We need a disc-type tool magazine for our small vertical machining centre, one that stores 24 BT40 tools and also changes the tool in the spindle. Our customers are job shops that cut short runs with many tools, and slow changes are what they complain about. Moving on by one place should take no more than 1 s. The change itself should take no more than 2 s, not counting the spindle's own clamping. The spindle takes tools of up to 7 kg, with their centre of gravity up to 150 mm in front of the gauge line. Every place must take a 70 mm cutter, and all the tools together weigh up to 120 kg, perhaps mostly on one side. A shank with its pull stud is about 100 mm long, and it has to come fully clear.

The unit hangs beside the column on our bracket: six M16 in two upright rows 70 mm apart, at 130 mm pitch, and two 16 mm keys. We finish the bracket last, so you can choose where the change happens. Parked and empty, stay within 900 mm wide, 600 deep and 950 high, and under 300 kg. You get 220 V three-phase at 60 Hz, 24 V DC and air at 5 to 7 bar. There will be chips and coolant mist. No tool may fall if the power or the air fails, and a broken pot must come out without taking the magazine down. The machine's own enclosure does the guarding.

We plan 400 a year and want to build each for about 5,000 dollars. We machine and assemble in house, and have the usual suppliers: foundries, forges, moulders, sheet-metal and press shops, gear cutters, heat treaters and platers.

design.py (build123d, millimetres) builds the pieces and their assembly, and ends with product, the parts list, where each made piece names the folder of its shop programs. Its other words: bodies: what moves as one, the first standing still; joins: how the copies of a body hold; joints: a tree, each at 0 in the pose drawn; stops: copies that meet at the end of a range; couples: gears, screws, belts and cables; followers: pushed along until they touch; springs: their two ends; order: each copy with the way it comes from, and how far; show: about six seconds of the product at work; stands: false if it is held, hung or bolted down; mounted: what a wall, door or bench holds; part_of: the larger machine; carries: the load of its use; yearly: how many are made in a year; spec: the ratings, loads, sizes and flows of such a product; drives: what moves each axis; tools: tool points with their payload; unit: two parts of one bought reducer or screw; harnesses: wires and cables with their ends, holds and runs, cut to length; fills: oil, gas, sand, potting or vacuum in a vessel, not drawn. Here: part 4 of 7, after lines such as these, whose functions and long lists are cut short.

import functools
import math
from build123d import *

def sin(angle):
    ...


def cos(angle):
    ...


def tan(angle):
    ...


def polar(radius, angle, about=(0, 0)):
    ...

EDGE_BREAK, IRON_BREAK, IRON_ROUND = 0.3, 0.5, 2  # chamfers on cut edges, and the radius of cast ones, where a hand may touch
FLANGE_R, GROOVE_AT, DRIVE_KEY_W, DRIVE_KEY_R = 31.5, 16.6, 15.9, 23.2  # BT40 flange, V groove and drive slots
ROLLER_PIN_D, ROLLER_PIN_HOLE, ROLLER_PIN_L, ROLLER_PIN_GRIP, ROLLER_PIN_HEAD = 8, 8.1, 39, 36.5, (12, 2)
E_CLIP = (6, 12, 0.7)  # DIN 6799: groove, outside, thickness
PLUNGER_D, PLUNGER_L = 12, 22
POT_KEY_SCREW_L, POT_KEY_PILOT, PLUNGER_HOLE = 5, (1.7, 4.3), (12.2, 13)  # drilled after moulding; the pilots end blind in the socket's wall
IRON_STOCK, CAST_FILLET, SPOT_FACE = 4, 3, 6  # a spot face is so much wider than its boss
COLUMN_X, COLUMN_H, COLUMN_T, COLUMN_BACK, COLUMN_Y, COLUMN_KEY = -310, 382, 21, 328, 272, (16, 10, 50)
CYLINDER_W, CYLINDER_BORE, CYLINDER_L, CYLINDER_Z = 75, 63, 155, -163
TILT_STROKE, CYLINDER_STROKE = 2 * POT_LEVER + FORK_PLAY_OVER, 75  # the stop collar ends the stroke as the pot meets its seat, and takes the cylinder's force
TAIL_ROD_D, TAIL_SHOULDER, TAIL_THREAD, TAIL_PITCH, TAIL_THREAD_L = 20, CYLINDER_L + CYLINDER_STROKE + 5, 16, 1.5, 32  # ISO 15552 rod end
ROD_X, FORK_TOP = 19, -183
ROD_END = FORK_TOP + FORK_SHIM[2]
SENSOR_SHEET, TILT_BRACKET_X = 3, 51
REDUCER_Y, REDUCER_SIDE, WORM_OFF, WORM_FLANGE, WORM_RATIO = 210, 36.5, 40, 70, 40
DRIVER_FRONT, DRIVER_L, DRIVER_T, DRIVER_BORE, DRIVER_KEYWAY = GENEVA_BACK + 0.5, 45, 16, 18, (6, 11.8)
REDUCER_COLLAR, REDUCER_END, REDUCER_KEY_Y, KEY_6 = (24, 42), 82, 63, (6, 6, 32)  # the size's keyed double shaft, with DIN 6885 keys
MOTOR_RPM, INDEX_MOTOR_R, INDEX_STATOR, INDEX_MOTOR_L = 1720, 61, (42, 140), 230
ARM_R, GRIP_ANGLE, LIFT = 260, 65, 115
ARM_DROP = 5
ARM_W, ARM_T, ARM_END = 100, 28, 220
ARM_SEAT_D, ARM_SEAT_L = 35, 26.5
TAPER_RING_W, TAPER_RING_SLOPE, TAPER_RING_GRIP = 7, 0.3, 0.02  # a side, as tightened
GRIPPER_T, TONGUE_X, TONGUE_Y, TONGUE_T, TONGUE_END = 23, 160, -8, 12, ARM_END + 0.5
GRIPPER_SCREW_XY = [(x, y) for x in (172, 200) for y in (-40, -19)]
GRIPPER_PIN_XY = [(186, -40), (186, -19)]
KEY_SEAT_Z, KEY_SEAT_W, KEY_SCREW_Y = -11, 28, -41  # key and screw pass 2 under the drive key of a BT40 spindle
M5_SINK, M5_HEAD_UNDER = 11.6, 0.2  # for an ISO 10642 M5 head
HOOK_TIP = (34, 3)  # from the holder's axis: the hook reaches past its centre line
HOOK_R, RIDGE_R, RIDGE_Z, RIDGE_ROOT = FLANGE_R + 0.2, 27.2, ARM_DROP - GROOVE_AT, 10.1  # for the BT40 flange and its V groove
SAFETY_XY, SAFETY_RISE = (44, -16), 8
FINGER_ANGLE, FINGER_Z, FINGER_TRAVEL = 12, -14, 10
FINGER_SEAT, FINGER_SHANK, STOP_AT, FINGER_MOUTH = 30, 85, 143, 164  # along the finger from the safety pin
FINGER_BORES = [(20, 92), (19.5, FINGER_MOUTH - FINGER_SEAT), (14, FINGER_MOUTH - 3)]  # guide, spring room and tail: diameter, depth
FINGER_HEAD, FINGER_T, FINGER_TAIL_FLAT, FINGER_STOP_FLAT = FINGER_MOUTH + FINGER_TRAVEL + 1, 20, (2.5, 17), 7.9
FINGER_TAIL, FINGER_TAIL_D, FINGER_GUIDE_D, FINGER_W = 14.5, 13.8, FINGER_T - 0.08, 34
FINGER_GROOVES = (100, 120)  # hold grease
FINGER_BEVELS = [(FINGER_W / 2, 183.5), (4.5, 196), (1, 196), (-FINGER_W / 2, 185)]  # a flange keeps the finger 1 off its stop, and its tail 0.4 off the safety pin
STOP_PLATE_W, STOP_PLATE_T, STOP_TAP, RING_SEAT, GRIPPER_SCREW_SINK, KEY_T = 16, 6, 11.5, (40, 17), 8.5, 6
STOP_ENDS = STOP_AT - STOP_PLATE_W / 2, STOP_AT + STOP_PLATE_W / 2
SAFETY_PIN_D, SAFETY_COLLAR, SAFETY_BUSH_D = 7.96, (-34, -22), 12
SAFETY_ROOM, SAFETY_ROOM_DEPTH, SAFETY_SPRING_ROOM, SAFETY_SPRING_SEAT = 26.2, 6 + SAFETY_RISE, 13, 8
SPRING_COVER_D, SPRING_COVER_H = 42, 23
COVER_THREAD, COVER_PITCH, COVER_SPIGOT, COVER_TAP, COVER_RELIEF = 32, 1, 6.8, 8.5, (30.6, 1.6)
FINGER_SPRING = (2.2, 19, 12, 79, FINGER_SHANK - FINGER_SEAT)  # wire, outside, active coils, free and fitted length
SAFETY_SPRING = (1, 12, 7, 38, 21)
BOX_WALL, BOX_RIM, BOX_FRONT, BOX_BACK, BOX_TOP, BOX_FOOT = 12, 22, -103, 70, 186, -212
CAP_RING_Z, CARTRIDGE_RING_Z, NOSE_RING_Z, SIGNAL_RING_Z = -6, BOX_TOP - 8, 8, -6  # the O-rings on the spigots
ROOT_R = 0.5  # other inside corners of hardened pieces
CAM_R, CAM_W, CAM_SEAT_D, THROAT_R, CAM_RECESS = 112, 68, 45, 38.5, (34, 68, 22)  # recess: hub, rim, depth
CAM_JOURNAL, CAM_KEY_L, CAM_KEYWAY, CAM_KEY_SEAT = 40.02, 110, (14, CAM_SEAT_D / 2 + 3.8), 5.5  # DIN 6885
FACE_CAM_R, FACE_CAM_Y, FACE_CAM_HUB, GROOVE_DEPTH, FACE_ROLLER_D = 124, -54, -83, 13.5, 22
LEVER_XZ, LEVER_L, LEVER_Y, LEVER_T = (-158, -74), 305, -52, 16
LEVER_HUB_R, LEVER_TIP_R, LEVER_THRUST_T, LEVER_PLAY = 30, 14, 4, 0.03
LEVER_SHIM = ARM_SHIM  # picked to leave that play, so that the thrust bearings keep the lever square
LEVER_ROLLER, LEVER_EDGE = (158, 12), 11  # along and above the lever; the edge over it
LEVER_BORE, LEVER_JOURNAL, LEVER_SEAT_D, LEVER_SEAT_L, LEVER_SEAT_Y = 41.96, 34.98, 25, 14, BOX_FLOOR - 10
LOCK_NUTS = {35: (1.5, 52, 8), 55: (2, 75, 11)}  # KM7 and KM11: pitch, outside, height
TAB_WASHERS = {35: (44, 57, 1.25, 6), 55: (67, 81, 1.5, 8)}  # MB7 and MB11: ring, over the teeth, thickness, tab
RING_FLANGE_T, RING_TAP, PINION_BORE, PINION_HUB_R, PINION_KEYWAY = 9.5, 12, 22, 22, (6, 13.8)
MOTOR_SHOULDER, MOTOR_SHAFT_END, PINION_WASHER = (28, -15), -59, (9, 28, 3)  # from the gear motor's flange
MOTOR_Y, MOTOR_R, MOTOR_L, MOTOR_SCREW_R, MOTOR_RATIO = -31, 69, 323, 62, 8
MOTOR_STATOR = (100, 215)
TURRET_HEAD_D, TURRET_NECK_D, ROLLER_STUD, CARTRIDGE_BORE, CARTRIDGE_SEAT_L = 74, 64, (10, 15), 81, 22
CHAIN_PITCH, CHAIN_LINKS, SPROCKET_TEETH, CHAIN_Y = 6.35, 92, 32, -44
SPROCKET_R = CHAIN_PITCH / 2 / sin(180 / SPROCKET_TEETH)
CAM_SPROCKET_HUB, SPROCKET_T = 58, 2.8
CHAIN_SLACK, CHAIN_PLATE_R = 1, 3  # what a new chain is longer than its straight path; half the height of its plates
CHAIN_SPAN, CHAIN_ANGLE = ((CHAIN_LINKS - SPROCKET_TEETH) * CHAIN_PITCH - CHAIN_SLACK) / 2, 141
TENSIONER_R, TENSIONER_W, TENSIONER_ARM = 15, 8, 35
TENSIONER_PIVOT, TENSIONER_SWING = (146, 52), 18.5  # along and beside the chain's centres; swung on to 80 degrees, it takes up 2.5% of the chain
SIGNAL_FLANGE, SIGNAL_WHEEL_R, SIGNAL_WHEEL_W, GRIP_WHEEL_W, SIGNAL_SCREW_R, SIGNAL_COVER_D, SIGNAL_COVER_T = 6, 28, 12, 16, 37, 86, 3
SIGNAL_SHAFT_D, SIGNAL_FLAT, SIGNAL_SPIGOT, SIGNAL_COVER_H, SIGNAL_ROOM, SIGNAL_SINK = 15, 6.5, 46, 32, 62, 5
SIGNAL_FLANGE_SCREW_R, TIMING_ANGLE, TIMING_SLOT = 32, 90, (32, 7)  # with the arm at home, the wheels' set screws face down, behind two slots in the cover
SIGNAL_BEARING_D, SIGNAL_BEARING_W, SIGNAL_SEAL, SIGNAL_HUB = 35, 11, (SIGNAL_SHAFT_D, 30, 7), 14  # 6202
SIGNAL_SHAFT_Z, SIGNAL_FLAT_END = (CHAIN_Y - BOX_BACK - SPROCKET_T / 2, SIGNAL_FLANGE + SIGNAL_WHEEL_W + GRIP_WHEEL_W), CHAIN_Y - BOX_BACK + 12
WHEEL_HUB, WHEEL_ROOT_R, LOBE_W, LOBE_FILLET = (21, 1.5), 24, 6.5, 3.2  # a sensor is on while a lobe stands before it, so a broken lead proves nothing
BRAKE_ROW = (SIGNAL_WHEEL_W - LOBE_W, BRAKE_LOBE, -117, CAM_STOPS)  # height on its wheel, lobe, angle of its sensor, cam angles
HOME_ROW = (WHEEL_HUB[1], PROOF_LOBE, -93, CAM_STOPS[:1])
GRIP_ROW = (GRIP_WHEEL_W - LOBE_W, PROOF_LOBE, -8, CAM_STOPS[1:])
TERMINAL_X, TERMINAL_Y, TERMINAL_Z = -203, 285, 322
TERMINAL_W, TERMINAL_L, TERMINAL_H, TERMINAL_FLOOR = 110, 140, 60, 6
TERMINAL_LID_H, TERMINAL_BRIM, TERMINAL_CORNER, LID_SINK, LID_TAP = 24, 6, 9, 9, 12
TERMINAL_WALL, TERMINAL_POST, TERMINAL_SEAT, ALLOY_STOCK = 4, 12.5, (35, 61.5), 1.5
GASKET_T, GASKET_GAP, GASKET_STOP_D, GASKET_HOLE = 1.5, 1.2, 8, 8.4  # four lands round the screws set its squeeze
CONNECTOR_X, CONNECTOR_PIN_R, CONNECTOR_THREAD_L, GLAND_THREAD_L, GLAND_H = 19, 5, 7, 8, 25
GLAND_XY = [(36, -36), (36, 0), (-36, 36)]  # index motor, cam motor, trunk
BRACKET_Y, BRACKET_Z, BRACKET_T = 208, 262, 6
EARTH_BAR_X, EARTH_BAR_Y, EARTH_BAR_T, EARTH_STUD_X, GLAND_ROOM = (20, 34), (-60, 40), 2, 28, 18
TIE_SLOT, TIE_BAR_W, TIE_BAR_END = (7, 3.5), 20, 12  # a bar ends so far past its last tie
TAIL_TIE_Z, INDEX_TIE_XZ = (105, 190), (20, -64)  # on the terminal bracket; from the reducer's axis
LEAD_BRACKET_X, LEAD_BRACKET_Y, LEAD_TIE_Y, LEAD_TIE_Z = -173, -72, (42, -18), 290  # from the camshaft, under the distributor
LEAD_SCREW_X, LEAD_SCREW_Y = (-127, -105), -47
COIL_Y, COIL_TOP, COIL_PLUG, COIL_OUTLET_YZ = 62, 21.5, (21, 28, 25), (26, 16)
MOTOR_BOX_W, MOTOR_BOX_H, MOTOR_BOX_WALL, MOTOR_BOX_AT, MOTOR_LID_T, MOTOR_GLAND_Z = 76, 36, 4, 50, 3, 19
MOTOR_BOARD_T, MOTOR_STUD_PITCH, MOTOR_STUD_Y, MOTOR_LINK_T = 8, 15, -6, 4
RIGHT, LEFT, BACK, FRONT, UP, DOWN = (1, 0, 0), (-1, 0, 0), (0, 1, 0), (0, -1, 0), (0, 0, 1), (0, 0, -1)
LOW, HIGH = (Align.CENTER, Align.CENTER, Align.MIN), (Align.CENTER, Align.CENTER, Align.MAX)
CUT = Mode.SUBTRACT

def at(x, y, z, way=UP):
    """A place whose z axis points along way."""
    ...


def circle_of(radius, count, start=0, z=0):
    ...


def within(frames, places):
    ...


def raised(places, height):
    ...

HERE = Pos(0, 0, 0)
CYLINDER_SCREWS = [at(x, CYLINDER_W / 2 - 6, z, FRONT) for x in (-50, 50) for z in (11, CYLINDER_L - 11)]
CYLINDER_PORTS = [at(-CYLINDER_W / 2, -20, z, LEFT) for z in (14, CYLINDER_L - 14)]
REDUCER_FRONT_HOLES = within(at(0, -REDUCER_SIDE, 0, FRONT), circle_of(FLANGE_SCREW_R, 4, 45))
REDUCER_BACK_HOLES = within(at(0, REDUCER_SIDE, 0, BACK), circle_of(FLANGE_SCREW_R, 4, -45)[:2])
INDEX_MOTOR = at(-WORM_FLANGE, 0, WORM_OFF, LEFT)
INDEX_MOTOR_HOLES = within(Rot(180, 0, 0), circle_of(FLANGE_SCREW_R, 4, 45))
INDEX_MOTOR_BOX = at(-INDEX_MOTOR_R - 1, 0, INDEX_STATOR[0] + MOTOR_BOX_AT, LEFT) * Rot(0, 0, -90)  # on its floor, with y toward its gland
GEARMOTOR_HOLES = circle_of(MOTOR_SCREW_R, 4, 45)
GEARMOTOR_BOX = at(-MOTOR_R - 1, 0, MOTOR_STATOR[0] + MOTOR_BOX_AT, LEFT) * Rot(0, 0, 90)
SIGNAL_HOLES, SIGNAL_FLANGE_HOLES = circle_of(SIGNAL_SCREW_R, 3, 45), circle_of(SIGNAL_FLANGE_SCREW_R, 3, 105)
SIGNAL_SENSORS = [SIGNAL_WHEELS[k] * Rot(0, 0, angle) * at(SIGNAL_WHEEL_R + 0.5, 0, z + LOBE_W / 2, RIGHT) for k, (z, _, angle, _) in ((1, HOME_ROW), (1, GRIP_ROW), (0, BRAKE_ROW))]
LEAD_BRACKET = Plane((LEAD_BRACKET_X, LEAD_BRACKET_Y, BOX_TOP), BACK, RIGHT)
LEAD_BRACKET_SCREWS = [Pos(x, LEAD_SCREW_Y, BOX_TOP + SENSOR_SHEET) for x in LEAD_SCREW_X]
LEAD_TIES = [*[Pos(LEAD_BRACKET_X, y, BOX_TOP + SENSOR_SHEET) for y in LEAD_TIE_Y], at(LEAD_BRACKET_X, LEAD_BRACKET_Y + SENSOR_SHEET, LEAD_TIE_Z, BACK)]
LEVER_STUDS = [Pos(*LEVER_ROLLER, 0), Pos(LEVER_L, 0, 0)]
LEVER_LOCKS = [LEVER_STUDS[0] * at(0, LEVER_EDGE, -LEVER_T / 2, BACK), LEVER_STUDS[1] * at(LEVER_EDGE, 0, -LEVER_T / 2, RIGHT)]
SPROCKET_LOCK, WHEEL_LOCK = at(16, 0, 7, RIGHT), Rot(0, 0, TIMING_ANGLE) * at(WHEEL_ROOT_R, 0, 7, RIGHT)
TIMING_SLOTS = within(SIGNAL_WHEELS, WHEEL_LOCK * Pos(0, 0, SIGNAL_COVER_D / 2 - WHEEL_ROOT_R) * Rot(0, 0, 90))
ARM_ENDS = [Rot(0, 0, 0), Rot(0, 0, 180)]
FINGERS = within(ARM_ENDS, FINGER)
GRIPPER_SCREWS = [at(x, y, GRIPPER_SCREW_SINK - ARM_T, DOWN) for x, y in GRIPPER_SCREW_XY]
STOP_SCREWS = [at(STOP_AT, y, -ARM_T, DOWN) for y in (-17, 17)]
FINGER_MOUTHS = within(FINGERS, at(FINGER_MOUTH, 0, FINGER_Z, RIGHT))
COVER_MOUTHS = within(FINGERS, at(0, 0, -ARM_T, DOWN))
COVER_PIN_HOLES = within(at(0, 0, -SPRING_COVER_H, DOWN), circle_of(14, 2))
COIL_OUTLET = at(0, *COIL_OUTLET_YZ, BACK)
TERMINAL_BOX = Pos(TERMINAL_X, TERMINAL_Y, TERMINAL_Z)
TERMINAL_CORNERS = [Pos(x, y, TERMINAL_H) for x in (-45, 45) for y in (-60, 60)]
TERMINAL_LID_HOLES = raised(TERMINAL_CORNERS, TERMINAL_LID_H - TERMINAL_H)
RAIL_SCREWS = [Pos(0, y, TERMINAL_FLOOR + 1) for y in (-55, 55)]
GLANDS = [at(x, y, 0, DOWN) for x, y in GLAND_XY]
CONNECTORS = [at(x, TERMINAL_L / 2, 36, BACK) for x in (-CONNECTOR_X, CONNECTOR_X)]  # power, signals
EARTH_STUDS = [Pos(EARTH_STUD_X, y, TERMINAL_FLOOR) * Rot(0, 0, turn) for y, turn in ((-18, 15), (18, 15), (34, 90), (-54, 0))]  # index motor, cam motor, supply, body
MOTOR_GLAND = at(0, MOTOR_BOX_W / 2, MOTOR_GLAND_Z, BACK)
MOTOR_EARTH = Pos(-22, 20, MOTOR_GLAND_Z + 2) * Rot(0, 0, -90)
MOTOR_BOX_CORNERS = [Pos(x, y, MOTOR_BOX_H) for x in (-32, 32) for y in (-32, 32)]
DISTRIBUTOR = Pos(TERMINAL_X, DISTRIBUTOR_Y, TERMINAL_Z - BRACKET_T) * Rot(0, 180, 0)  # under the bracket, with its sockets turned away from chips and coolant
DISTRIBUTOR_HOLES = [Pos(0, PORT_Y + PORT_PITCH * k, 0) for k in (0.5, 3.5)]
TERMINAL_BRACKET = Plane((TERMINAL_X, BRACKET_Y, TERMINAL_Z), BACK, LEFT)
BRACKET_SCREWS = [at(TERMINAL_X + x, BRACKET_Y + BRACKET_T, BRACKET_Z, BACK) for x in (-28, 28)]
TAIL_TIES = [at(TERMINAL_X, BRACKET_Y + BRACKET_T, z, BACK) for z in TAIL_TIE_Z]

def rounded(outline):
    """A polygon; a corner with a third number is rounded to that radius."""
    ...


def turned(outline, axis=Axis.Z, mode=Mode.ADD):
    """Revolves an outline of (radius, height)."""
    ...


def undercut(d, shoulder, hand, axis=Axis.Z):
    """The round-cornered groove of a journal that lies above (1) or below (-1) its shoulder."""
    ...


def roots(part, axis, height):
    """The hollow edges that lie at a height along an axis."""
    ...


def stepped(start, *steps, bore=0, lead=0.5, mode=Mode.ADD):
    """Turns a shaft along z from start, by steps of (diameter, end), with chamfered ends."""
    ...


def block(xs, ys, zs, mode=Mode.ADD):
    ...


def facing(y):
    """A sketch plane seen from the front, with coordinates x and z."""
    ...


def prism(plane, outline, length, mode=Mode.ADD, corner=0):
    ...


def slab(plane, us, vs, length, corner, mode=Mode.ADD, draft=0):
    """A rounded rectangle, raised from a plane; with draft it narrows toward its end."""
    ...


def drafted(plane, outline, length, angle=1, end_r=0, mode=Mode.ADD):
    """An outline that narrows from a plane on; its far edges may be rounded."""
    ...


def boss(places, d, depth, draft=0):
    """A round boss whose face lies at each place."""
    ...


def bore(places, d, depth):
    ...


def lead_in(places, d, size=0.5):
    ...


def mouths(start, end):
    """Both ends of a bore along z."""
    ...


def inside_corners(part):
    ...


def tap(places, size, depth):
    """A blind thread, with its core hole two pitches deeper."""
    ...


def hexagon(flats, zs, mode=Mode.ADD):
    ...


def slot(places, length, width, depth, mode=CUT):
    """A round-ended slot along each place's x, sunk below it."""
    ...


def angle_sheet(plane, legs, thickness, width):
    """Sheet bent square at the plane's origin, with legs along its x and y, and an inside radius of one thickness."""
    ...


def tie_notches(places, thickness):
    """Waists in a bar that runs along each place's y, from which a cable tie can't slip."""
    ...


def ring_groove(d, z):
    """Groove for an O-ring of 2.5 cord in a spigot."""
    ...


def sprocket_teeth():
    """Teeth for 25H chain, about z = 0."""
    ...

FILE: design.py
def make_lift_lever():
    with BuildPart() as lever:
        with BuildSketch():
            with BuildLine():
                CenterArc((0, 0), LEVER_HUB_R, 80, 190)
                Line((0, -LEVER_HUB_R), (LEVER_L, -LEVER_TIP_R))
                CenterArc((LEVER_L, 0), LEVER_TIP_R, -90, 175)
                Polyline(polar(LEVER_TIP_R, 85, (LEVER_L, 0)), (LEVER_ROLLER[0], LEVER_ROLLER[1] + LEVER_EDGE), polar(LEVER_HUB_R, 80))
            make_face()
        extrude(amount=LEVER_T, dir=DOWN)
        bore(HERE, LEVER_BORE, LEVER_T)
        lead_in(HERE, LEVER_BORE)
        bore(LEVER_STUDS, ROLLER_STUD[0], LEVER_T)
        bore(raised(LEVER_LOCKS, LEVER_TIP_R - LEVER_EDGE), 6, LEVER_TIP_R)
    return lever.part


# Diameter and shoulder of the journals in the lid, the lever and the housing
LEVER_PIVOT_JOURNALS = [(LEVER_SEAT_D - 0.02, BOX_FRONT + 0.5), (LEVER_JOURNAL, LEVER_Y + LEVER_T + LEVER_THRUST_T), (LEVER_SEAT_D - 0.02, LEVER_SEAT_Y)]


def make_lever_pivot():
    lid, race, housing = LEVER_PIVOT_JOURNALS
    collar_d, shank_d, collar = 48, 42, race[1] + 6
    with BuildPart() as pivot:
        stepped(BOX_FRONT - 12, lid, race, (collar_d, collar), (shank_d, LEVER_SEAT_Y), (housing[0], LEVER_SEAT_Y + 13), lead=1)
        turned([(shank_d / 2, collar), (collar_d / 2, collar), (shank_d / 2, collar + 5)])
        for journal, hand in ((lid, -1), (race, -1), (housing, 1)):
            undercut(*journal, hand)
    return pivot.part


def make_lever_sleeve():
    with BuildPart() as sleeve:
        stepped(BOX_FRONT, (44, LEVER_Y - LEVER_THRUST_T - LEVER_PLAY - LEVER_SHIM[2]), bore=LEVER_SHIM[0])
    return sleeve.part


def make_cam_sprocket():
    (width, top), ends = CAM_KEYWAY, (CHAIN_Y + CAM_W / 2, CHAIN_Y - FACE_CAM_Y)
    with BuildPart() as sprocket:
        stepped(ends[0], (CAM_SPROCKET_HUB, ends[1]))
        sprocket_teeth()
        bore(Pos(0, 0, ends[1]), CAM_SEAT_D, ends[1] - ends[0])
        lead_in(mouths(*ends), CAM_SEAT_D)
        block((0, top), (-width / 2, width / 2), ends, CUT)
    return sprocket.part


def make_signal_sprocket():
    with BuildPart() as sprocket:
        stepped(-SPROCKET_T / 2, (32, SIGNAL_HUB - 2), (21, SIGNAL_HUB), lead=0)
        sprocket_teeth()
        bore(Pos(0, 0, SIGNAL_HUB), SIGNAL_SHAFT_D, SIGNAL_HUB + SPROCKET_T)
        lead_in(mouths(-SPROCKET_T / 2, SIGNAL_HUB), SIGNAL_SHAFT_D)
        bore(SPROCKET_LOCK, 6, 12)
    return sprocket.part


def make_chain_tensioner():
    with BuildPart() as tensioner:
        slot(Pos(-TENSIONER_ARM / 2, 0, TENSIONER_W), TENSIONER_ARM + 2 * TENSIONER_R, 2 * TENSIONER_R, TENSIONER_W, Mode.ADD)
        bore(Pos(0, 0, TENSIONER_W), 6.6, TENSIONER_W)
    return tensioner.part


def make_signal_housing():
    inner, seat_d = CHAIN_Y - BOX_BACK + SIGNAL_HUB, SIGNAL_BEARING_D - 0.02
    with BuildPart() as housing:
        stepped(inner, (SIGNAL_SPIGOT - 1, -BOX_WALL), (SIGNAL_SPIGOT - 0.03, 0), (SIGNAL_COVER_D, SIGNAL_FLANGE), bore=22)
        bore(mouths(inner, SIGNAL_FLANGE), seat_d, SIGNAL_BEARING_W)
        bore(mouths(inner, SIGNAL_FLANGE), SIGNAL_SEAL[1], SIGNAL_BEARING_W + 1 + SIGNAL_SEAL[2])
        lead_in(mouths(inner, SIGNAL_FLANGE), seat_d)
        ring_groove(SIGNAL_SPIGOT, SIGNAL_RING_Z)
        bore(raised(SIGNAL_HOLES + SIGNAL_FLANGE_HOLES, SIGNAL_FLANGE), 5.5, SIGNAL_FLANGE)
        lead_in(raised(SIGNAL_FLANGE_HOLES, SIGNAL_FLANGE), 5.5, (M5_SINK - 5.5) / 2)
    return housing.part


def make_signal_shaft():
    with BuildPart() as shaft:
        stepped(SIGNAL_SHAFT_Z[0], (SIGNAL_SHAFT_D - 0.01, SIGNAL_SHAFT_Z[1]))
        block((SIGNAL_FLAT, 8), (-8, 8), (SIGNAL_SHAFT_Z[0], SIGNAL_FLAT_END), CUT)
    return shaft.part


def timing_wheel(width, *rows):
    """A key in its set screw turns it on the round shaft and locks it, while the sensors are read. The screw lies between the lobes, where no sensor sees it."""
    with BuildPart() as wheel:
        stepped(0, WHEEL_HUB, (2 * WHEEL_ROOT_R, width), lead=0)
        for z, lobe, sensor_angle, stops in rows:
            flanks = [[sensor_angle - stop + hand * lobe / 2 for hand in (-1, 1)] for stop in stops]
            with BuildSketch(Plane.XY.offset(z)) as row:
                for pair in flanks:
                    Polygon((0, 0), *[polar(2 * SIGNAL_WHEEL_R, angle) for angle in pair], align=None)
                Circle(SIGNAL_WHEEL_R, mode=Mode.INTERSECT)
                Circle(WHEEL_ROOT_R)
                fillet([row.vertices().sort_by_distance(polar(WHEEL_ROOT_R, angle))[0] for pair in flanks for angle in pair], LOBE_FILLET)
            extrude(amount=LOBE_W)
        bore(Pos(0, 0, width), SIGNAL_SHAFT_D, width)
        lead_in(mouths(0, width), SIGNAL_SHAFT_D)
        bore(WHEEL_LOCK, 6, WHEEL_ROOT_R)
    return wheel.part


def make_signal_wheel():
    return timing_wheel(SIGNAL_WHEEL_W, BRAKE_ROW)


def make_grip_wheel():
    return timing_wheel(GRIP_WHEEL_W, HOME_ROW, GRIP_ROW)


def make_signal_cover():
    top = SIGNAL_FLANGE + SIGNAL_COVER_H
    with BuildPart() as cover:
        stepped(SIGNAL_FLANGE, (SIGNAL_COVER_D, top))
        bore(Pos(0, 0, top - SIGNAL_COVER_T), SIGNAL_ROOM, SIGNAL_COVER_H)
        bore(raised(SIGNAL_HOLES, top), 5.5, SIGNAL_COVER_H)
        bore(raised(SIGNAL_HOLES, top), 9.5, SIGNAL_SINK)
        bore(raised(SIGNAL_SENSORS, 15), 8, 15)
        slot(TIMING_SLOTS, *TIMING_SLOT, SIGNAL_COVER_D / 2 - WHEEL_ROOT_R)
    return cover.part


def make_lead_bracket():
    """Carries the leads of the three signal sensors over the housing and up to the distributor."""
    half = TIE_BAR_W / 2
    with BuildPart() as bracket:
        angle_sheet(LEAD_BRACKET, (LEAD_TIE_Y[0] + TIE_BAR_END - LEAD_BRACKET_Y, LEAD_TIE_Z + TIE_BAR_END - BOX_TOP), SENSOR_SHEET, TIE_BAR_W)
        fillet(bracket.edges().filter_by(Axis.Z).group_by(Axis.Y)[-1] + bracket.edges().filter_by(Axis.Y).group_by(Axis.Z)[-1], 5)
        slab(Plane.XY.offset(BOX_TOP), (LEAD_BRACKET_X, LEAD_SCREW_X[1] + half), (LEAD_SCREW_Y - half, LEAD_SCREW_Y + half), SENSOR_SHEET, 5)
        tie_notches(LEAD_TIES, SENSOR_SHEET)
        bore(LEAD_BRACKET_SCREWS, 5.5, SENSOR_SHEET)
    return bracket.part


# ---- Arm
def make_arm():
    def mouth(y):
        return SAFETY_XY[0] + (FINGER_MOUTH - (y - SAFETY_XY[1]) * sin(FINGER_ANGLE)) / cos(FINGER_ANGLE), y
    end = [(ARM_END, -ARM_W / 2, 1), (ARM_END, TONGUE_Y - 10, 2), (*mouth(TONGUE_Y), 8.5), (*mouth(ARM_W / 2), 1)]
    with BuildPart() as arm:
        prism(Plane.XY, [*end, *[(-x, -y, r) for x, y, r in end]], -ARM_T)
        for places, (d, depth) in ((HERE, (ARM_SEAT_D, ARM_T)), (at(0, 0, -ARM_T, DOWN), RING_SEAT), (FINGERS, (SAFETY_BUSH_D, ARM_T))):
            bore(places, d, depth)
            lead_in(places, d)
        for turn, finger in zip(ARM_ENDS, FINGERS):
            slab(Plane(turn), (TONGUE_X, ARM_R), (-ARM_W, TONGUE_Y), -TONGUE_T, 8.5, CUT)
            slab(Plane(finger).offset(-ARM_T), (STOP_ENDS[0] - 0.15, STOP_ENDS[1]), (-24, 24), STOP_PLATE_T, 4.5, CUT)
        underside, *_, top = arm.faces().filter_by(Plane.XY).sort_by(Axis.Z)
        chamfer([edge for face in (underside, top) for wire in face.wires() if len(wire.edges()) > 1 for edge in wire.edges()], EDGE_BREAK)
        for d, depth in FINGER_BORES:
            bore(FINGER_MOUTHS, d, depth)
        bore(COVER_MOUTHS, COVER_THREAD, COVER_TAP)
        bore(COVER_MOUTHS, COVER_THREAD - COVER_PITCH, COVER_TAP + 2 * COVER_PITCH)
        bore(COVER_MOUTHS, SAFETY_ROOM, SAFETY_ROOM_DEPTH)
        bore(raised(within(ARM_ENDS, GRIPPER_SCREWS), GRIPPER_SCREW_SINK), 14, GRIPPER_SCREW_SINK)
        lead_in(raised(within(ARM_ENDS, GRIPPER_SCREWS), GRIPPER_SCREW_SINK), 14, EDGE_BREAK)
        bore(within(ARM_ENDS, GRIPPER_SCREWS), 9, ARM_T)
        bore(within(ARM_ENDS, [Pos(x, y, 0) for x, y in GRIPPER_PIN_XY]), 6, ARM_T)
        tap(raised(within(FINGERS, STOP_SCREWS), -STOP_PLATE_T), 5, STOP_TAP)
    return arm.part


def make_gripper():
    """Hook for a BT40 flange, with a 60 degree ridge for its groove."""
    root, tip = RIDGE_ROOT / 2, RIDGE_ROOT / 2 - (HOOK_R - RIDGE_R) * tan(30)
    section = [(0, 0), (HOOK_R, 0), (HOOK_R, RIDGE_Z + root), (RIDGE_R, RIDGE_Z + tip), (RIDGE_R, RIDGE_Z - tip), (HOOK_R, RIDGE_Z - root), (HOOK_R, -GRIPPER_T), (0, -GRIPPER_T)]
    lip = [(ARM_R + HOOK_TIP[0], HOOK_TIP[1]), (ARM_R, HOOK_TIP[1]), (ARM_R, TONGUE_Y)]
    with BuildPart(mode=Mode.PRIVATE) as flange:
        turned(section)
        prism(Plane.XZ, section, -HOOK_R)  # the way by which it comes in
    with BuildPart() as gripper:
        prism(Plane.XY, [(TONGUE_X, -ARM_W / 2), (ARM_R + 23, -ARM_W / 2), (ARM_R + 53, -24), (ARM_R + 54, TONGUE_Y), *lip, (TONGUE_X + 7, TONGUE_Y), (TONGUE_X, TONGUE_Y - 7)], -GRIPPER_T)
        slab(Plane.XZ, (0, TONGUE_END), (-ARM_T, -TONGUE_T), ARM_W, ROOT_R, CUT)
        with Locations((ARM_R, 0, 0)):
            add(flange.part, mode=CUT)
        slab(Plane.XZ, (ARM_R - KEY_SEAT_W / 2, ARM_R + KEY_SEAT_W / 2), (KEY_SEAT_Z, ARM_DROP), ARM_W, ROOT_R, CUT)
        bore(Pos(ARM_R, KEY_SCREW_Y, 0), 5, GRIPPER_T)
        bore([Pos(x, y, 0) for x, y in GRIPPER_SCREW_XY], 8, TONGUE_T)
        bore([Pos(x, y, 0) for x, y in GRIPPER_PIN_XY], 6, TONGUE_T)
    return gripper.part


def make_gripper_key():
    """Tapered, because it enters the BT40 drive slot on an arc."""
    half, root, tip = KEY_SEAT_W / 2 - 0.02, -KEY_SCREW_Y - FLANGE_R, -KEY_SCREW_Y - DRIVE_KEY_R
    side = [(half, -8, 1), (half, 4), (DRIVE_KEY_W / 2, root - 1.5, 4.5), (DRIVE_KEY_W / 2, root + 1.5), (DRIVE_KEY_W / 2 - 0.9, tip - 1), (DRIVE_KEY_W / 2 - 2, tip)]
    with BuildPart() as key:
        prism(Plane.XY, [*side, *[(-x, y, *r) for x, y, *r in side[::-1]]], KEY_T)
        chamfer(key.edges().group_by(Axis.Z)[0], ROOT_R)  # clears the corners of its seat
        bore(Pos(0, 0, KEY_T), 5.5, KEY_T)
        lead_in(Pos(0, 0, KEY_T), 5.5, (M5_SINK - 5.5) / 2)
    return key.part


def make_finger():
    """Along z from the safety pin; x is up. The inner bevel presses the flange into the hook, the outer one lets it in."""
    half = FINGER_T / 2
    with BuildPart() as finger:
        stepped(FINGER_TAIL, (FINGER_TAIL_D, FINGER_HEAD))
        stepped(FINGER_SHANK, (FINGER_GUIDE_D, FINGER_HEAD + 1), lead=0.4)
        fillet(roots(finger.part, Axis.Z, FINGER_SHANK), ROOT_R)
        prism(Plane.YZ.offset(-half), [(-FINGER_W / 2, FINGER_HEAD), (FINGER_W / 2, FINGER_HEAD), *FINGER_BEVELS], FINGER_T)
        for end in (*FINGER_GROOVES, FINGER_HEAD):
            undercut(FINGER_GUIDE_D, end, -1)
        slab(facing(half), (FINGER_TAIL_FLAT[0], FINGER_T), (0, FINGER_TAIL_FLAT[1]), FINGER_T, ROOT_R, CUT)  # passes under the pin's bush
        slab(facing(half), (-FINGER_T, -FINGER_STOP_FLAT), (STOP_ENDS[0], STOP_ENDS[1] + FINGER_TRAVEL), FINGER_T, ROOT_R, CUT)
    return finger.part


def make_stop_plate():
    with BuildPart() as plate:
        slab(Plane.XY.offset(-ARM_T), STOP_ENDS, (-23.8, 23.8), STOP_PLATE_T, 5)
        chamfer(plate.edges().group_by(Axis.Z)[-1], ROOT_R)  # clears the corners of the finger's flat
        bore(STOP_SCREWS, 5.5, STOP_PLATE_T)
    return plate.part


def make_safety_pin():
    """Its collar rises behind the finger's tail when the arm leaves the nose."""
    with BuildPart() as pin:
        stepped(SAFETY_COLLAR[0], (SAFETY_ROOM - 0.2, SAFETY_COLLAR[1]), (SAFETY_PIN_D, ARM_DROP), lead=1)
        undercut(SAFETY_PIN_D, SAFETY_COLLAR[1], 1)
        bore(at(0, 0, SAFETY_COLLAR[0], DOWN), SAFETY_SPRING_ROOM, SAFETY_SPRING_SEAT)
        fillet(roots(pin.part, Axis.Z, SAFETY_COLLAR[0] + SAFETY_SPRING_SEAT), ROOT_R)
    return pin.part


def make_spring_cover():
    with BuildPart() as cover:
        stepped(-SPRING_COVER_H, (SPRING_COVER_D, 0), COVER_RELIEF, (COVER_THREAD, COVER_SPIGOT))
        bore(Pos(0, 0, COVER_SPIGOT), SAFETY_ROOM, COVER_SPIGOT + 7.5)
        lead_in(Pos(0, 0, COVER_SPIGOT), SAFETY_ROOM)
        bore(HERE, SAFETY_SPRING_ROOM, SPRING_COVER_H - 4)
        bore(COVER_PIN_HOLES, 4, 4)  # for a pin spanner
    return cover.part


def make_clamp_cap():
    with BuildPart() as cap:
        stepped(-19, (28, -10), (50, -1), (39.8, 3))
        bore(Pos(0, 0, 3), 35.5, 3)
        bore(HERE, 13, 19)
        bore(at(0, 0, -19, DOWN), 19, 7)
    return cap.part


def coil_spring(wire, outside, coils, free, fitted):
    return tube(outside - 2 * wire, outside, fitted)


def make_finger_spring():
    return coil_spring(*FINGER_SPRING)


def make_safety_spring():
    return coil_spring(*SAFETY_SPRING)


# ---- Terminal box
def terminal_room():
    """The corners of the inside of box and lid, round its four posts."""
    x, y = TERMINAL_W / 2 - 1 - TERMINAL_WALL, TERMINAL_L / 2 - 1 - TERMINAL_WALL
    corner = [(x, y - TERMINAL_POST, 4.8), (x - TERMINAL_POST, y - TERMINAL_POST, 7), (x - TERMINAL_POST, y, 4.8)]
    return [(across * u, along * v, r) for across, along in ((1, 1), (-1, 1), (-1, -1), (1, -1)) for u, v, r in corner[::across * along]]


def terminal_hollow(depth):
    with BuildPart() as hollow:
        drafted(Plane.XY, terminal_room(), depth, 1.5, CAST_FILLET)
    return hollow.part


def terminal_box_casting():
    x, y = TERMINAL_W / 2 - 1, TERMINAL_L / 2 - 1
    top = Plane((0, 0, TERMINAL_H + ALLOY_STOCK), LEFT, DOWN)
    with BuildPart() as casting:
        slab(top, (-x, x), (-y, y), TERMINAL_H + 2 * ALLOY_STOCK, TERMINAL_CORNER, draft=1)
        slab(top, (-CONNECTOR_X - 19, CONNECTOR_X + 19), (y - 8, y + 2 + ALLOY_STOCK), 44, 2, draft=1)
        fillet(inside_corners(casting.part), 1)
        add(top * terminal_hollow(TERMINAL_H - TERMINAL_FLOOR), mode=CUT)
    return casting.part


def make_terminal_box():
    x, y = TERMINAL_SEAT
    with BuildPart() as box:
        add(terminal_box_casting())
        block((-TERMINAL_W, TERMINAL_W), (-TERMINAL_L, TERMINAL_L / 2), (0, TERMINAL_H - GASKET_GAP), Mode.INTERSECT)
        boss(TERMINAL_CORNERS, GASKET_STOP_D, GASKET_GAP)
        slab(Plane.XY.offset(TERMINAL_FLOOR), (-x, x), (-y, y), TERMINAL_H, 6.5, CUT)
        tap(TERMINAL_CORNERS, 4, LID_TAP)
        bore(GLANDS, 16, TERMINAL_FLOOR + ALLOY_STOCK)
        bore(RAIL_SCREWS, 5.5, 8)
        bore(EARTH_STUDS, 4, TERMINAL_FLOOR)
        bore(CONNECTORS, 25, 8)
    return box.part


def make_earth_bar():
    """Joins all earth lugs, and lies on the bare seat of the box."""
    with BuildPart() as bar:
        slab(Plane.XY.offset(TERMINAL_FLOOR), EARTH_BAR_X, EARTH_BAR_Y, EARTH_BAR_T, 5)
        bore([Pos(x, y, TERMINAL_FLOOR + EARTH_BAR_T) for x, y in GLAND_XY if x > 0], GLAND_ROOM, EARTH_BAR_T)
        bore(raised(EARTH_STUDS, EARTH_BAR_T), 4.5, EARTH_BAR_T)
    return bar.part


def make_terminal_gasket():
    with BuildPart() as gasket:
        with BuildSketch():
            RectangleRounded(TERMINAL_W - 2, TERMINAL_L - 2, TERMINAL_CORNER)
            add(rounded(terminal_room()), mode=CUT)
        extrude(amount=GASKET_T)
        bore(raised(TERMINAL_CORNERS, GASKET_T - TERMINAL_H), GASKET_HOLE, GASKET_T)
    return gasket.part


def terminal_lid_casting():
    x, y = TERMINAL_W / 2, TERMINAL_L / 2
    under = Plane.XY.offset(-ALLOY_STOCK)
    with BuildPart() as casting:
        slab(under, (-x - 5, x + 5), (-y - 5, y + 5), TERMINAL_BRIM + ALLOY_STOCK, 4, draft=1)
        slab(under, (-x - 1, x + 1), (-y - 1, y + 1), TERMINAL_LID_H + ALLOY_STOCK, 4, draft=1)
        fillet(casting.edges().group_by(Axis.Z)[-1] + inside_corners(casting.part), 1)
        add(under * terminal_hollow(TERMINAL_LID_H + ALLOY_STOCK - TERMINAL_WALL), mode=CUT)
    return casting.part


def make_terminal_lid():
    with BuildPart() as lid:
        add(terminal_lid_casting())
        split(bisect_by=Plane.XY)
        bore(TERMINAL_LID_HOLES, 8, LID_SINK)
        bore(TERMINAL_LID_HOLES, 4.5, TERMINAL_LID_H)
    return lid.part

def make_terminal_bracket():
    """Carries the box and the distributor; the loom rises along its tail."""
    with BuildPart() as bracket:
        angle_sheet(TERMINAL_BRACKET, (TERMINAL_Y + 66 - BRACKET_Y, TERMINAL_Z - BRACKET_Z), BRACKET_T, 44)
        slab(facing(BRACKET_Y), (TERMINAL_X - 41, TERMINAL_X + 41), (BRACKET_Z - 13, BRACKET_Z + 13), -BRACKET_T, 5)
        slab(facing(BRACKET_Y), (TERMINAL_X - TIE_BAR_W / 2, TERMINAL_X + TIE_BAR_W / 2), (TAIL_TIE_Z[0] - TIE_BAR_END, BRACKET_Z), -BRACKET_T, 5)
        tie_notches(TAIL_TIES, BRACKET_T)
        bore(BRACKET_SCREWS, 9, BRACKET_T)
        bore(within(DISTRIBUTOR, DISTRIBUTOR_HOLES), 4, BRACKET_T)
        bore(within(TERMINAL_BOX, RAIL_SCREWS), 5, TERMINAL_FLOOR + 1 + BRACKET_T)
    return bracket.part


# ---- Bought parts
HEADS = {"ISO4762": {3: (5.5, 3, 2.5), 4: (7, 4, 3), 5: (8.5, 5, 4), 6: (10, 6, 5), 8: (13, 8, 6), 10: (16, 10, 8), 12: (18, 12, 10)},  # diameter, height, key
         "ISO7380": {4: (7.6, 2.2, 2.5), 5: (9.5, 2.75, 3), 6: (10.5, 3.3, 4), 8: (14, 4.4, 5)},
         "ISO10642": {5: (11.2, 0, 3), 6: (13.44, 0, 4)},
         "ISO4017": {5: (9.3, 3.5, 8)},
         "ISO4026": {6: (6, 0, 3)}}


@functools.cache
def screw(standard, size, length):
    head, high, key = HEADS[standard][size]
    r = head / 2
    top = {"ISO4762": [(size / 2, 0), (r, 0), (r, 0.9 * high), (r - 0.1 * high, high)],
           "ISO7380": [(size / 2, 0), (r, 0), (r, 0.15 * high), (0.9 * r, 0.4 * high), (0.7 * r, 0.74 * high), (0.46 * r, high)],
           "ISO10642": [(size / 2, size / 2 - r), (r, 0)],
           "ISO4017": [(size / 2, 0), (key / 2, 0), (r, 0.5), (r, high - 0.5), (key / 2, high)],
           "ISO4026": [(r, 0)]}[standard]
    with BuildPart() as part:
        turned([(0, -length), (size / 2 - 0.6, -length), (size / 2, 0.6 - length), *top, (0, high)])
        if standard == "ISO4017":
            hexagon(key, (-length, high), Mode.INTERSECT)
        else:
            hexagon(key, (high - 0.5 * size, high), CUT)
    return part.part


def make_tapping_screw():
    with BuildPart() as part:
        turned([(0, -POT_KEY_SCREW_L), (0.2, -POT_KEY_SCREW_L), (1.1, 1.8 - POT_KEY_SCREW_L), (1.1, 0), (2.1, 0), (2.1, 1), (1.4, 1.8), (0, 1.8)])
        slot(circle_of(0, 4, 0, 1.8)[:2], 2.2, 0.5, 1)
    return part.part


def make_roller_pin():
    with BuildPart() as part:
        stepped(-ROLLER_PIN_L, (ROLLER_PIN_D, -ROLLER_PIN_GRIP - E_CLIP[2] - 0.05), (E_CLIP[0], -ROLLER_PIN_GRIP), (ROLLER_PIN_D, 0), ROLLER_PIN_HEAD)
    return part.part


def make_roller_pin_clip():
    """Open toward +x."""
    groove, outside, thickness = E_CLIP
    with BuildPart() as part:
        with BuildSketch():
            Circle(outside / 2)
            Circle(groove / 2, mode=CUT)
            Rectangle(outside, 5.3, align=(Align.MIN, Align.CENTER), mode=CUT)
        extrude(amount=thickness)
    return part.part


def tube(inside, outside, length, lead=0):
    with BuildPart() as part:
        stepped(0, (outside, length), bore=inside, lead=lead)
    return part.part


def nut(size, flats, height):
    with BuildPart() as part:
        hexagon(flats, (0, height))
        bore(Pos(0, 0, height), size, height)
    return part.part


def make_lock_nut():
    with BuildPart() as part:
        add(nut(5, 8, 4.7))
        stepped(4, (7.5, 6.2), bore=5)
    return part.part


def slotted_nut(size):
    _, outside, height = LOCK_NUTS[size]
    with BuildPart() as part:
        stepped(0, (outside, height), bore=size, lead=1)
        with PolarLocations(outside / 2, 4):
            Box(5, 6, height, align=LOW, mode=CUT)
    return part.part


def tab_washer(size):
    """The inner tab lies toward +y, and the tooth at +x is bent up into the nut."""
    ring, teeth, thickness, tab = TAB_WASHERS[size]
    slot_r = LOCK_NUTS[size][1] / 2 - 2.4
    with BuildPart() as part:
        with BuildSketch():
            with PolarLocations(ring / 2, 12, 360 / 13, 360 * 12 / 13):
                Rectangle(teeth - ring, 5)
            Circle(ring / 2)
            Circle(size / 2 + 0.1, mode=CUT)
        extrude(amount=thickness)
        block((0.2 - tab / 2, tab / 2 - 0.2), (size / 2 - 2.5, ring / 2 - 1), (0, thickness))
        prism(facing(2.5), [(ring / 2 - 1, 0), (slot_r + thickness, 0, thickness), (slot_r + thickness, 5), (slot_r, 5), (slot_r, thickness), (ring / 2 - 1, thickness)], 5)
    return part.part


def parallel_key(width, height, length):
    with BuildPart() as part:
        slot(Pos(0, 0, height), length, width, height, Mode.ADD)
        chamfer(part.edges().filter_by(Plane.XY), 0.4)
    return part.part


def make_column_key():
    with BuildPart() as part:
        add(parallel_key(*COLUMN_KEY))
        bore(Pos(0, 0, 10), 10, 6)
        bore(Pos(0, 0, 10), 5.5, 10)
    return part.part


def o_ring(spigot):
    with BuildPart() as part:
        Torus(spigot / 2 - 0.75, 1.25)
    return part.part


def cam_follower(d, width, stud, length, neck=0.6):
    """Needle roller on a stud; its shoulder lies on z = 0."""
    with BuildPart() as part:
        stepped(-length, (stud, 0), (stud + 5, neck), (d, neck + width))
        hexagon(stud / 2, (neck + width - 3, neck + width), CUT)
    return part.part


def bearing_cup(inside, outside, width):
    """Outer ring of a taper roller bearing, its back on z = 0."""
    with BuildPart() as part:
        turned([(outside / 2 - 6, 0), (outside / 2, 0), (outside / 2, 0.76 * width), (outside / 2 - 6 + 0.19 * width, 0.76 * width)])
    return part.part


def bearing_cone(inside, outside, width):
    """Inner ring with its rollers, its back at z = width."""
    race = outside / 2 - 6.02
    with BuildPart() as part:
        turned([(inside / 2, 0), (inside / 2 + 4, 0), (inside / 2 + 4, 1), (race + 0.25, 1), (race + 0.19 * width, 0.76 * width), (inside / 2 + 7, width), (inside / 2, width)])
    return part.part


def taper_ring(hand):
    """The inner (-1) or outer (1) cone ring of a locking element, about its middle."""
    middle, half = (RING_SEAT[0] + ARM_SEAT_D) / 4, TAPER_RING_W / 2
    seat, ends = middle + hand * ((RING_SEAT[0] - ARM_SEAT_D) / 4 + TAPER_RING_GRIP), (hand * half, hand * (1 - half))
    with BuildPart() as part:
        turned([*[(seat, z) for z in ends], *[(middle - TAPER_RING_SLOPE * z, z) for z in ends[::-1]]])
    return part.part


def lip_seal(inside, outside, width):
    r, big = inside / 2, outside / 2
    with BuildPart() as part:
        turned([(r + 1, 0), (big, 0), (big, width), (big - 1.5, width), (big - 1.5, 2), (r + 2.5, 2), (r + 2, width - 1), (r + 0.6, width - 1), (r - 0.1, width - 2.5)])
    return part.part


def u_ring(inside, outside, width):
    """Its heel lies on z = 0, and its lips are drawn into rod and groove."""
    middle, half = (inside + outside) / 4, (outside - inside) / 4
    side = [(half - 0.3, 0), (half - 0.2, width / 2), (half + 0.5, width - 1), (half - 0.3, width), (1, width), (0.3, width / 2)]
    with BuildPart() as part:
        turned([(middle + hand * across, z) for hand in (1, -1) for across, z in side[::hand]])
    return part.part


def make_ball_plunger():
    with BuildPart() as part:
        stepped(0, (PLUNGER_D, PLUNGER_L), lead=1)
        with Locations((0, 0, 1.5)):
            Sphere(4)
        block((-1, 1), (-6, 6), (PLUNGER_L - 2.5, PLUNGER_L), CUT)
    return part.part


def sensor(size, length):
    """Its face lies on z = 0."""
    with BuildPart() as part:
        stepped(0, (size, length - 5), (size - 2.5, length), lead=0.3)
    return part.part


def chain_loop(offset):
    """What lies within a line so far outside the chain's pins, round both sprockets and past the tensioner's nose."""
    nose, bend_r, radius = polar(-TENSIONER_ARM, TENSIONER_SWING, TENSIONER_PIVOT), TENSIONER_R + CHAIN_PLATE_R, SPROCKET_R + offset
    with BuildSketch(mode=Mode.PRIVATE) as loop:
        with BuildLine():
            runs = []
            for x, hand in ((0, 1), (CHAIN_SPAN, -1)):
                angle = math.degrees(math.atan2(nose[1], nose[0] - x) + hand * math.acos((SPROCKET_R + bend_r) / math.dist(nose, (x, 0))))
                wrap = ThreePointArc((x, -radius), (x - hand * radius, 0), polar(radius, angle, (x, 0)))
                runs.append(Line(wrap @ 1, polar(offset - bend_r, angle, nose)))
            RadiusArc(runs[1] @ 1, runs[0] @ 1, bend_r - offset)
            Line((0, -radius), (CHAIN_SPAN, -radius))
        make_face()
    return loop.sketch


def make_signal_chain():
    with BuildPart() as part:
        for half, width in ((1.6, 3.1), (CHAIN_PLATE_R, 7.9)):  # rollers, link plates
            with BuildSketch(Plane.XY.offset(-width / 2)):
                add(chain_loop(CHAIN_PLATE_R))
                add(chain_loop(-half), mode=CUT)
            extrude(amount=width)
        bore([Pos(0, 0, 1.55), Pos(CHAIN_SPAN, 0, 1.55)], 2 * SPROCKET_R + 3.2, 3.1)
    return part.part


def motor_case(radius, start, cowl, end, shaft, box):
    """Finned stator, and a terminal box toward -x with its earth post and the brake's rectifier."""
    outside, inside = [(-half, half) for half in (MOTOR_BOX_W / 2, MOTOR_BOX_W / 2 - MOTOR_BOX_WALL)]
    with BuildSketch(Plane.XY.offset(start)) as fins:
        Circle(radius - 9)
        with PolarLocations(radius - 7, 32):
            Rectangle(10, 2.4)
    extrude(fins.sketch, cowl - start)
    slab(Plane(box).offset(MOTOR_BOX_H), outside, outside, -MOTOR_BOX_H - 13, 5)
    slab(Plane(box), inside, inside, MOTOR_BOX_H, 2, CUT)
    boss(within(box, MOTOR_BOX_CORNERS), 10, MOTOR_BOX_H)
    boss(box * MOTOR_EARTH, 10, MOTOR_EARTH.position.Z)
    slab(Plane(box), (21, 33), (3, 26), 24, 1)
    bore(within(box, [*MOTOR_BOX_CORNERS, MOTOR_EARTH]), 4, 10)
    bore(box * MOTOR_GLAND, 16, MOTOR_BOX_WALL)
    bore(Pos(0, 0, end), shaft + 0.2, end + 10)
    bore(Pos(0, 0, cowl - 19.9), radius - 10.4, cowl - start - 39.8)


def rotor(radius, start, cowl):
    boss(Pos(0, 0, cowl - 20), radius - 11, cowl - start - 40)


def fan_cowl(radius, start, end, shaft):
    with BuildPart() as part:
        with BuildSketch(Plane.XZ) as section:
            Polygon((0, start), (radius, start), (radius, end - 13), (radius - 12, end - 3.5), (radius - 14, end), (0, end), align=None)
            fillet(section.vertices().sort_by_distance((radius, end - 13, 0))[0], 8)
        revolve(axis=Axis.Z)
        turned([(0, start), (radius - 3, start), (radius - 1.5, end - 17), (radius - 16, end - 2), (0, end - 2)], mode=CUT)
        bore(Pos(0, 0, end), shaft + 4, 2)
        slot(circle_of(radius / 2, 18, 0, end), radius / 2.2, 4, 2)
    return part.part


def make_gearmotor():
    with BuildPart() as part:
        stepped(-8, (79.96, 0), (2 * MOTOR_SCREW_R + 19, 12), (98, 66), (132, MOTOR_STATOR[0]))
        motor_case(MOTOR_R, *MOTOR_STATOR, MOTOR_L, 22, GEARMOTOR_BOX)
        bore(raised(GEARMOTOR_HOLES, 12), 9, 12)
    return part.part


def make_gearmotor_shaft():
    """The square end takes a spanner to wind the arm home."""
    with BuildPart() as part:
        stepped(MOTOR_SHAFT_END, (PINION_BORE, MOTOR_SHOULDER[1]), (MOTOR_SHOULDER[0], -8.5), (22, MOTOR_STATOR[1] - 1), (13, MOTOR_L + 1.5))
        rotor(MOTOR_R, *MOTOR_STATOR)
        block((-4.5, 4.5), (-4.5, 4.5), (MOTOR_L, MOTOR_L + 15.5))
        slot(at(11, 0, -34, RIGHT), KEY_6[2], KEY_6[0], 3.5)
        bore(at(0, 0, MOTOR_SHAFT_END, DOWN), 8, 19)
    return part.part


def make_index_motor():
    with BuildPart() as part:
        stepped(-2.5, (60, 0), (90, 30), (116, INDEX_STATOR[0]))
        motor_case(INDEX_MOTOR_R, *INDEX_STATOR, INDEX_MOTOR_L, 11, INDEX_MOTOR_BOX)
        bore(INDEX_MOTOR_HOLES, 5, 12)
    return part.part


def make_index_motor_shaft():
    with BuildPart() as part:
        stepped(-23, (11, INDEX_MOTOR_L - 30))
        rotor(INDEX_MOTOR_R, *INDEX_STATOR)
        block((0, 7), (-2, 2), (-21, -7))
    return part.part


def make_motor_board():
    with BuildPart() as part:
        slab(Plane.XY, (-MOTOR_STUD_PITCH - 7, MOTOR_STUD_PITCH + 7), (MOTOR_STUD_Y - MOTOR_STUD_PITCH - 7, MOTOR_STUD_Y + 7), MOTOR_BOARD_T, 3)
    return part.part


def make_motor_link():
    """Two M4 studs of the terminal board, with their lower nuts and the link that joins the windings in delta."""
    with BuildPart() as part:
        slot(Pos(0, -MOTOR_STUD_PITCH / 2, MOTOR_LINK_T) * Rot(0, 0, 90), MOTOR_STUD_PITCH + 8, 8, MOTOR_LINK_T, Mode.ADD)
        boss([Pos(0, y, MOTOR_LINK_T + 7) for y in (0, -MOTOR_STUD_PITCH)], 4, 7)
    return part.part


def make_junction_cover():
    half = MOTOR_BOX_W / 2
    with BuildPart() as part:
        slab(Plane.XY.offset(MOTOR_BOX_H), (-half, half), (-half, half), MOTOR_LID_T, 5)
        bore(raised(MOTOR_BOX_CORNERS, MOTOR_LID_T), 4.5, MOTOR_LID_T)
    return part.part


def make_reducer():
    with BuildPart() as part:
        slab(facing(22), (-50, 50), (-50, 71.5), 44, 8)
        for zs in ((-50, -43.5), (65, 71.5)):
            block((-42, 42), (-35.5, 35.5), zs)
        boss(at(0, REDUCER_SIDE, 0, BACK), 86, 2 * REDUCER_SIDE)
        boss(at(0, REDUCER_SIDE + 2.5, 0, BACK), 60, 2 * REDUCER_SIDE + 5)
        boss(INDEX_MOTOR, 90, 6)
        boss(INDEX_MOTOR, 36, 24)
        bore(INDEX_MOTOR, 60, 3)
        bore(INDEX_MOTOR, 20.2, 114)
        bore(raised(INDEX_MOTOR, -51.9), 24.4, 36.2)
        bore(within(INDEX_MOTOR, raised(INDEX_MOTOR_HOLES, 6)), 5.5, 6)
        bore(at(0, 40, 0, BACK), 18.1, 80)
        bore(at(0, 7.1, 0, BACK), 58, 14.2)
        bore(REDUCER_FRONT_HOLES + REDUCER_BACK_HOLES, 6, 11)
    return part.part


def make_reducer_worm():
    with BuildPart() as part:
        stepped(-113.8, (20, -88), (24, -52), (20, -4))
        bore(HERE, 11, 24)
        block((0, 7.3), (-2, 2), (-24, 0), CUT)
    return part.part


def make_reducer_shaft():
    """Along z toward the rear."""
    with BuildPart() as part:
        stepped(-REDUCER_END, (DRIVER_BORE, -7), (55, 7), (DRIVER_BORE, REDUCER_SIDE + 3), REDUCER_COLLAR, (DRIVER_BORE, REDUCER_END))
        slot([at(0, -DRIVER_BORE / 2, z, FRONT) * Rot(0, 0, 90) for z in (-REDUCER_KEY_Y, REDUCER_KEY_Y)], KEY_6[2], KEY_6[0], 3.5)
        bore(Pos(0, 0, REDUCER_END), 6, 16)
    return part.part


def make_tilt_cylinder():
    half = CYLINDER_W / 2
    with BuildPart() as part:
        slab(Plane.XY, (1 - half, half - 1), (1 - half, half - 1), CYLINDER_L, 9)
        for z, ear in ((0, 0), (CYLINDER_L - 28, CYLINDER_L - 22)):
            slab(Plane.XY.offset(z), (-half, half), (-half, half), 28, 3)
            block((-60, 60), (half - 6, half), (ear, ear + 22))
        bore(Pos(0, 0, CYLINDER_L - 28), CYLINDER_BORE, CYLINDER_L - 56)
        bore([Pos(x, 0, 28) for x in (-ROD_X, ROD_X)], 16.1, 28)
        bore(Pos(0, 0, CYLINDER_L), TAIL_ROD_D + 0.1, 28)
        bore(CYLINDER_SCREWS, 9, 6)
        bore(CYLINDER_PORTS, 13.16, 9)
        bore(CYLINDER_PORTS, 6, 32)
        bore([port * turn * at(14, 0, -29, RIGHT) for port, turn in zip(CYLINDER_PORTS, circle_of(0, 2))], 7, 18)
    return part.part


def make_tilt_piston():
    top = CYLINDER_L - 28.05
    with BuildPart() as part:
        boss(Pos(0, 0, top), CYLINDER_BORE - 0.1, CYLINDER_L - 56.1 - CYLINDER_STROKE)
        stepped(top - 2, (TAIL_ROD_D, TAIL_SHOULDER), (TAIL_THREAD, TAIL_SHOULDER + TAIL_THREAD_L), lead=1)
        boss([Pos(x, 0, top) for x in (-ROD_X, ROD_X)], 16, top + CYLINDER_Z - ROD_END)
        bore([at(x, 0, ROD_END - CYLINDER_Z, DOWN) for x in (-ROD_X, ROD_X)], 8, 20)
    return part.part


def coil_blades(places, more, mode):
    """Two contacts 11 apart and the earth blade of a valve connector, industrial form B."""
    with BuildSketch(*[Plane(place) for place in places]) as blades:
        with Locations(Pos(-5.5, -4), Pos(5.5, -4), Pos(0, 7) * Rot(0, 0, 90)):
            Rectangle(0.8 + more, 6.3 + more)
    extrude(blades.sketch, 9 + more, mode=mode)


def make_coil_plug():
    width, length, height = COIL_PLUG
    with BuildPart() as part:
        slab(Plane.XY, (-width / 2, width / 2), (-length / 2, length / 2), height, 3)
        boss(COIL_OUTLET, 10, COIL_OUTLET_YZ[0] - length / 2)
        coil_blades([HERE], 0.2, CUT)
        bore(Pos(0, 0, height), 3.4, height)
    return part.part
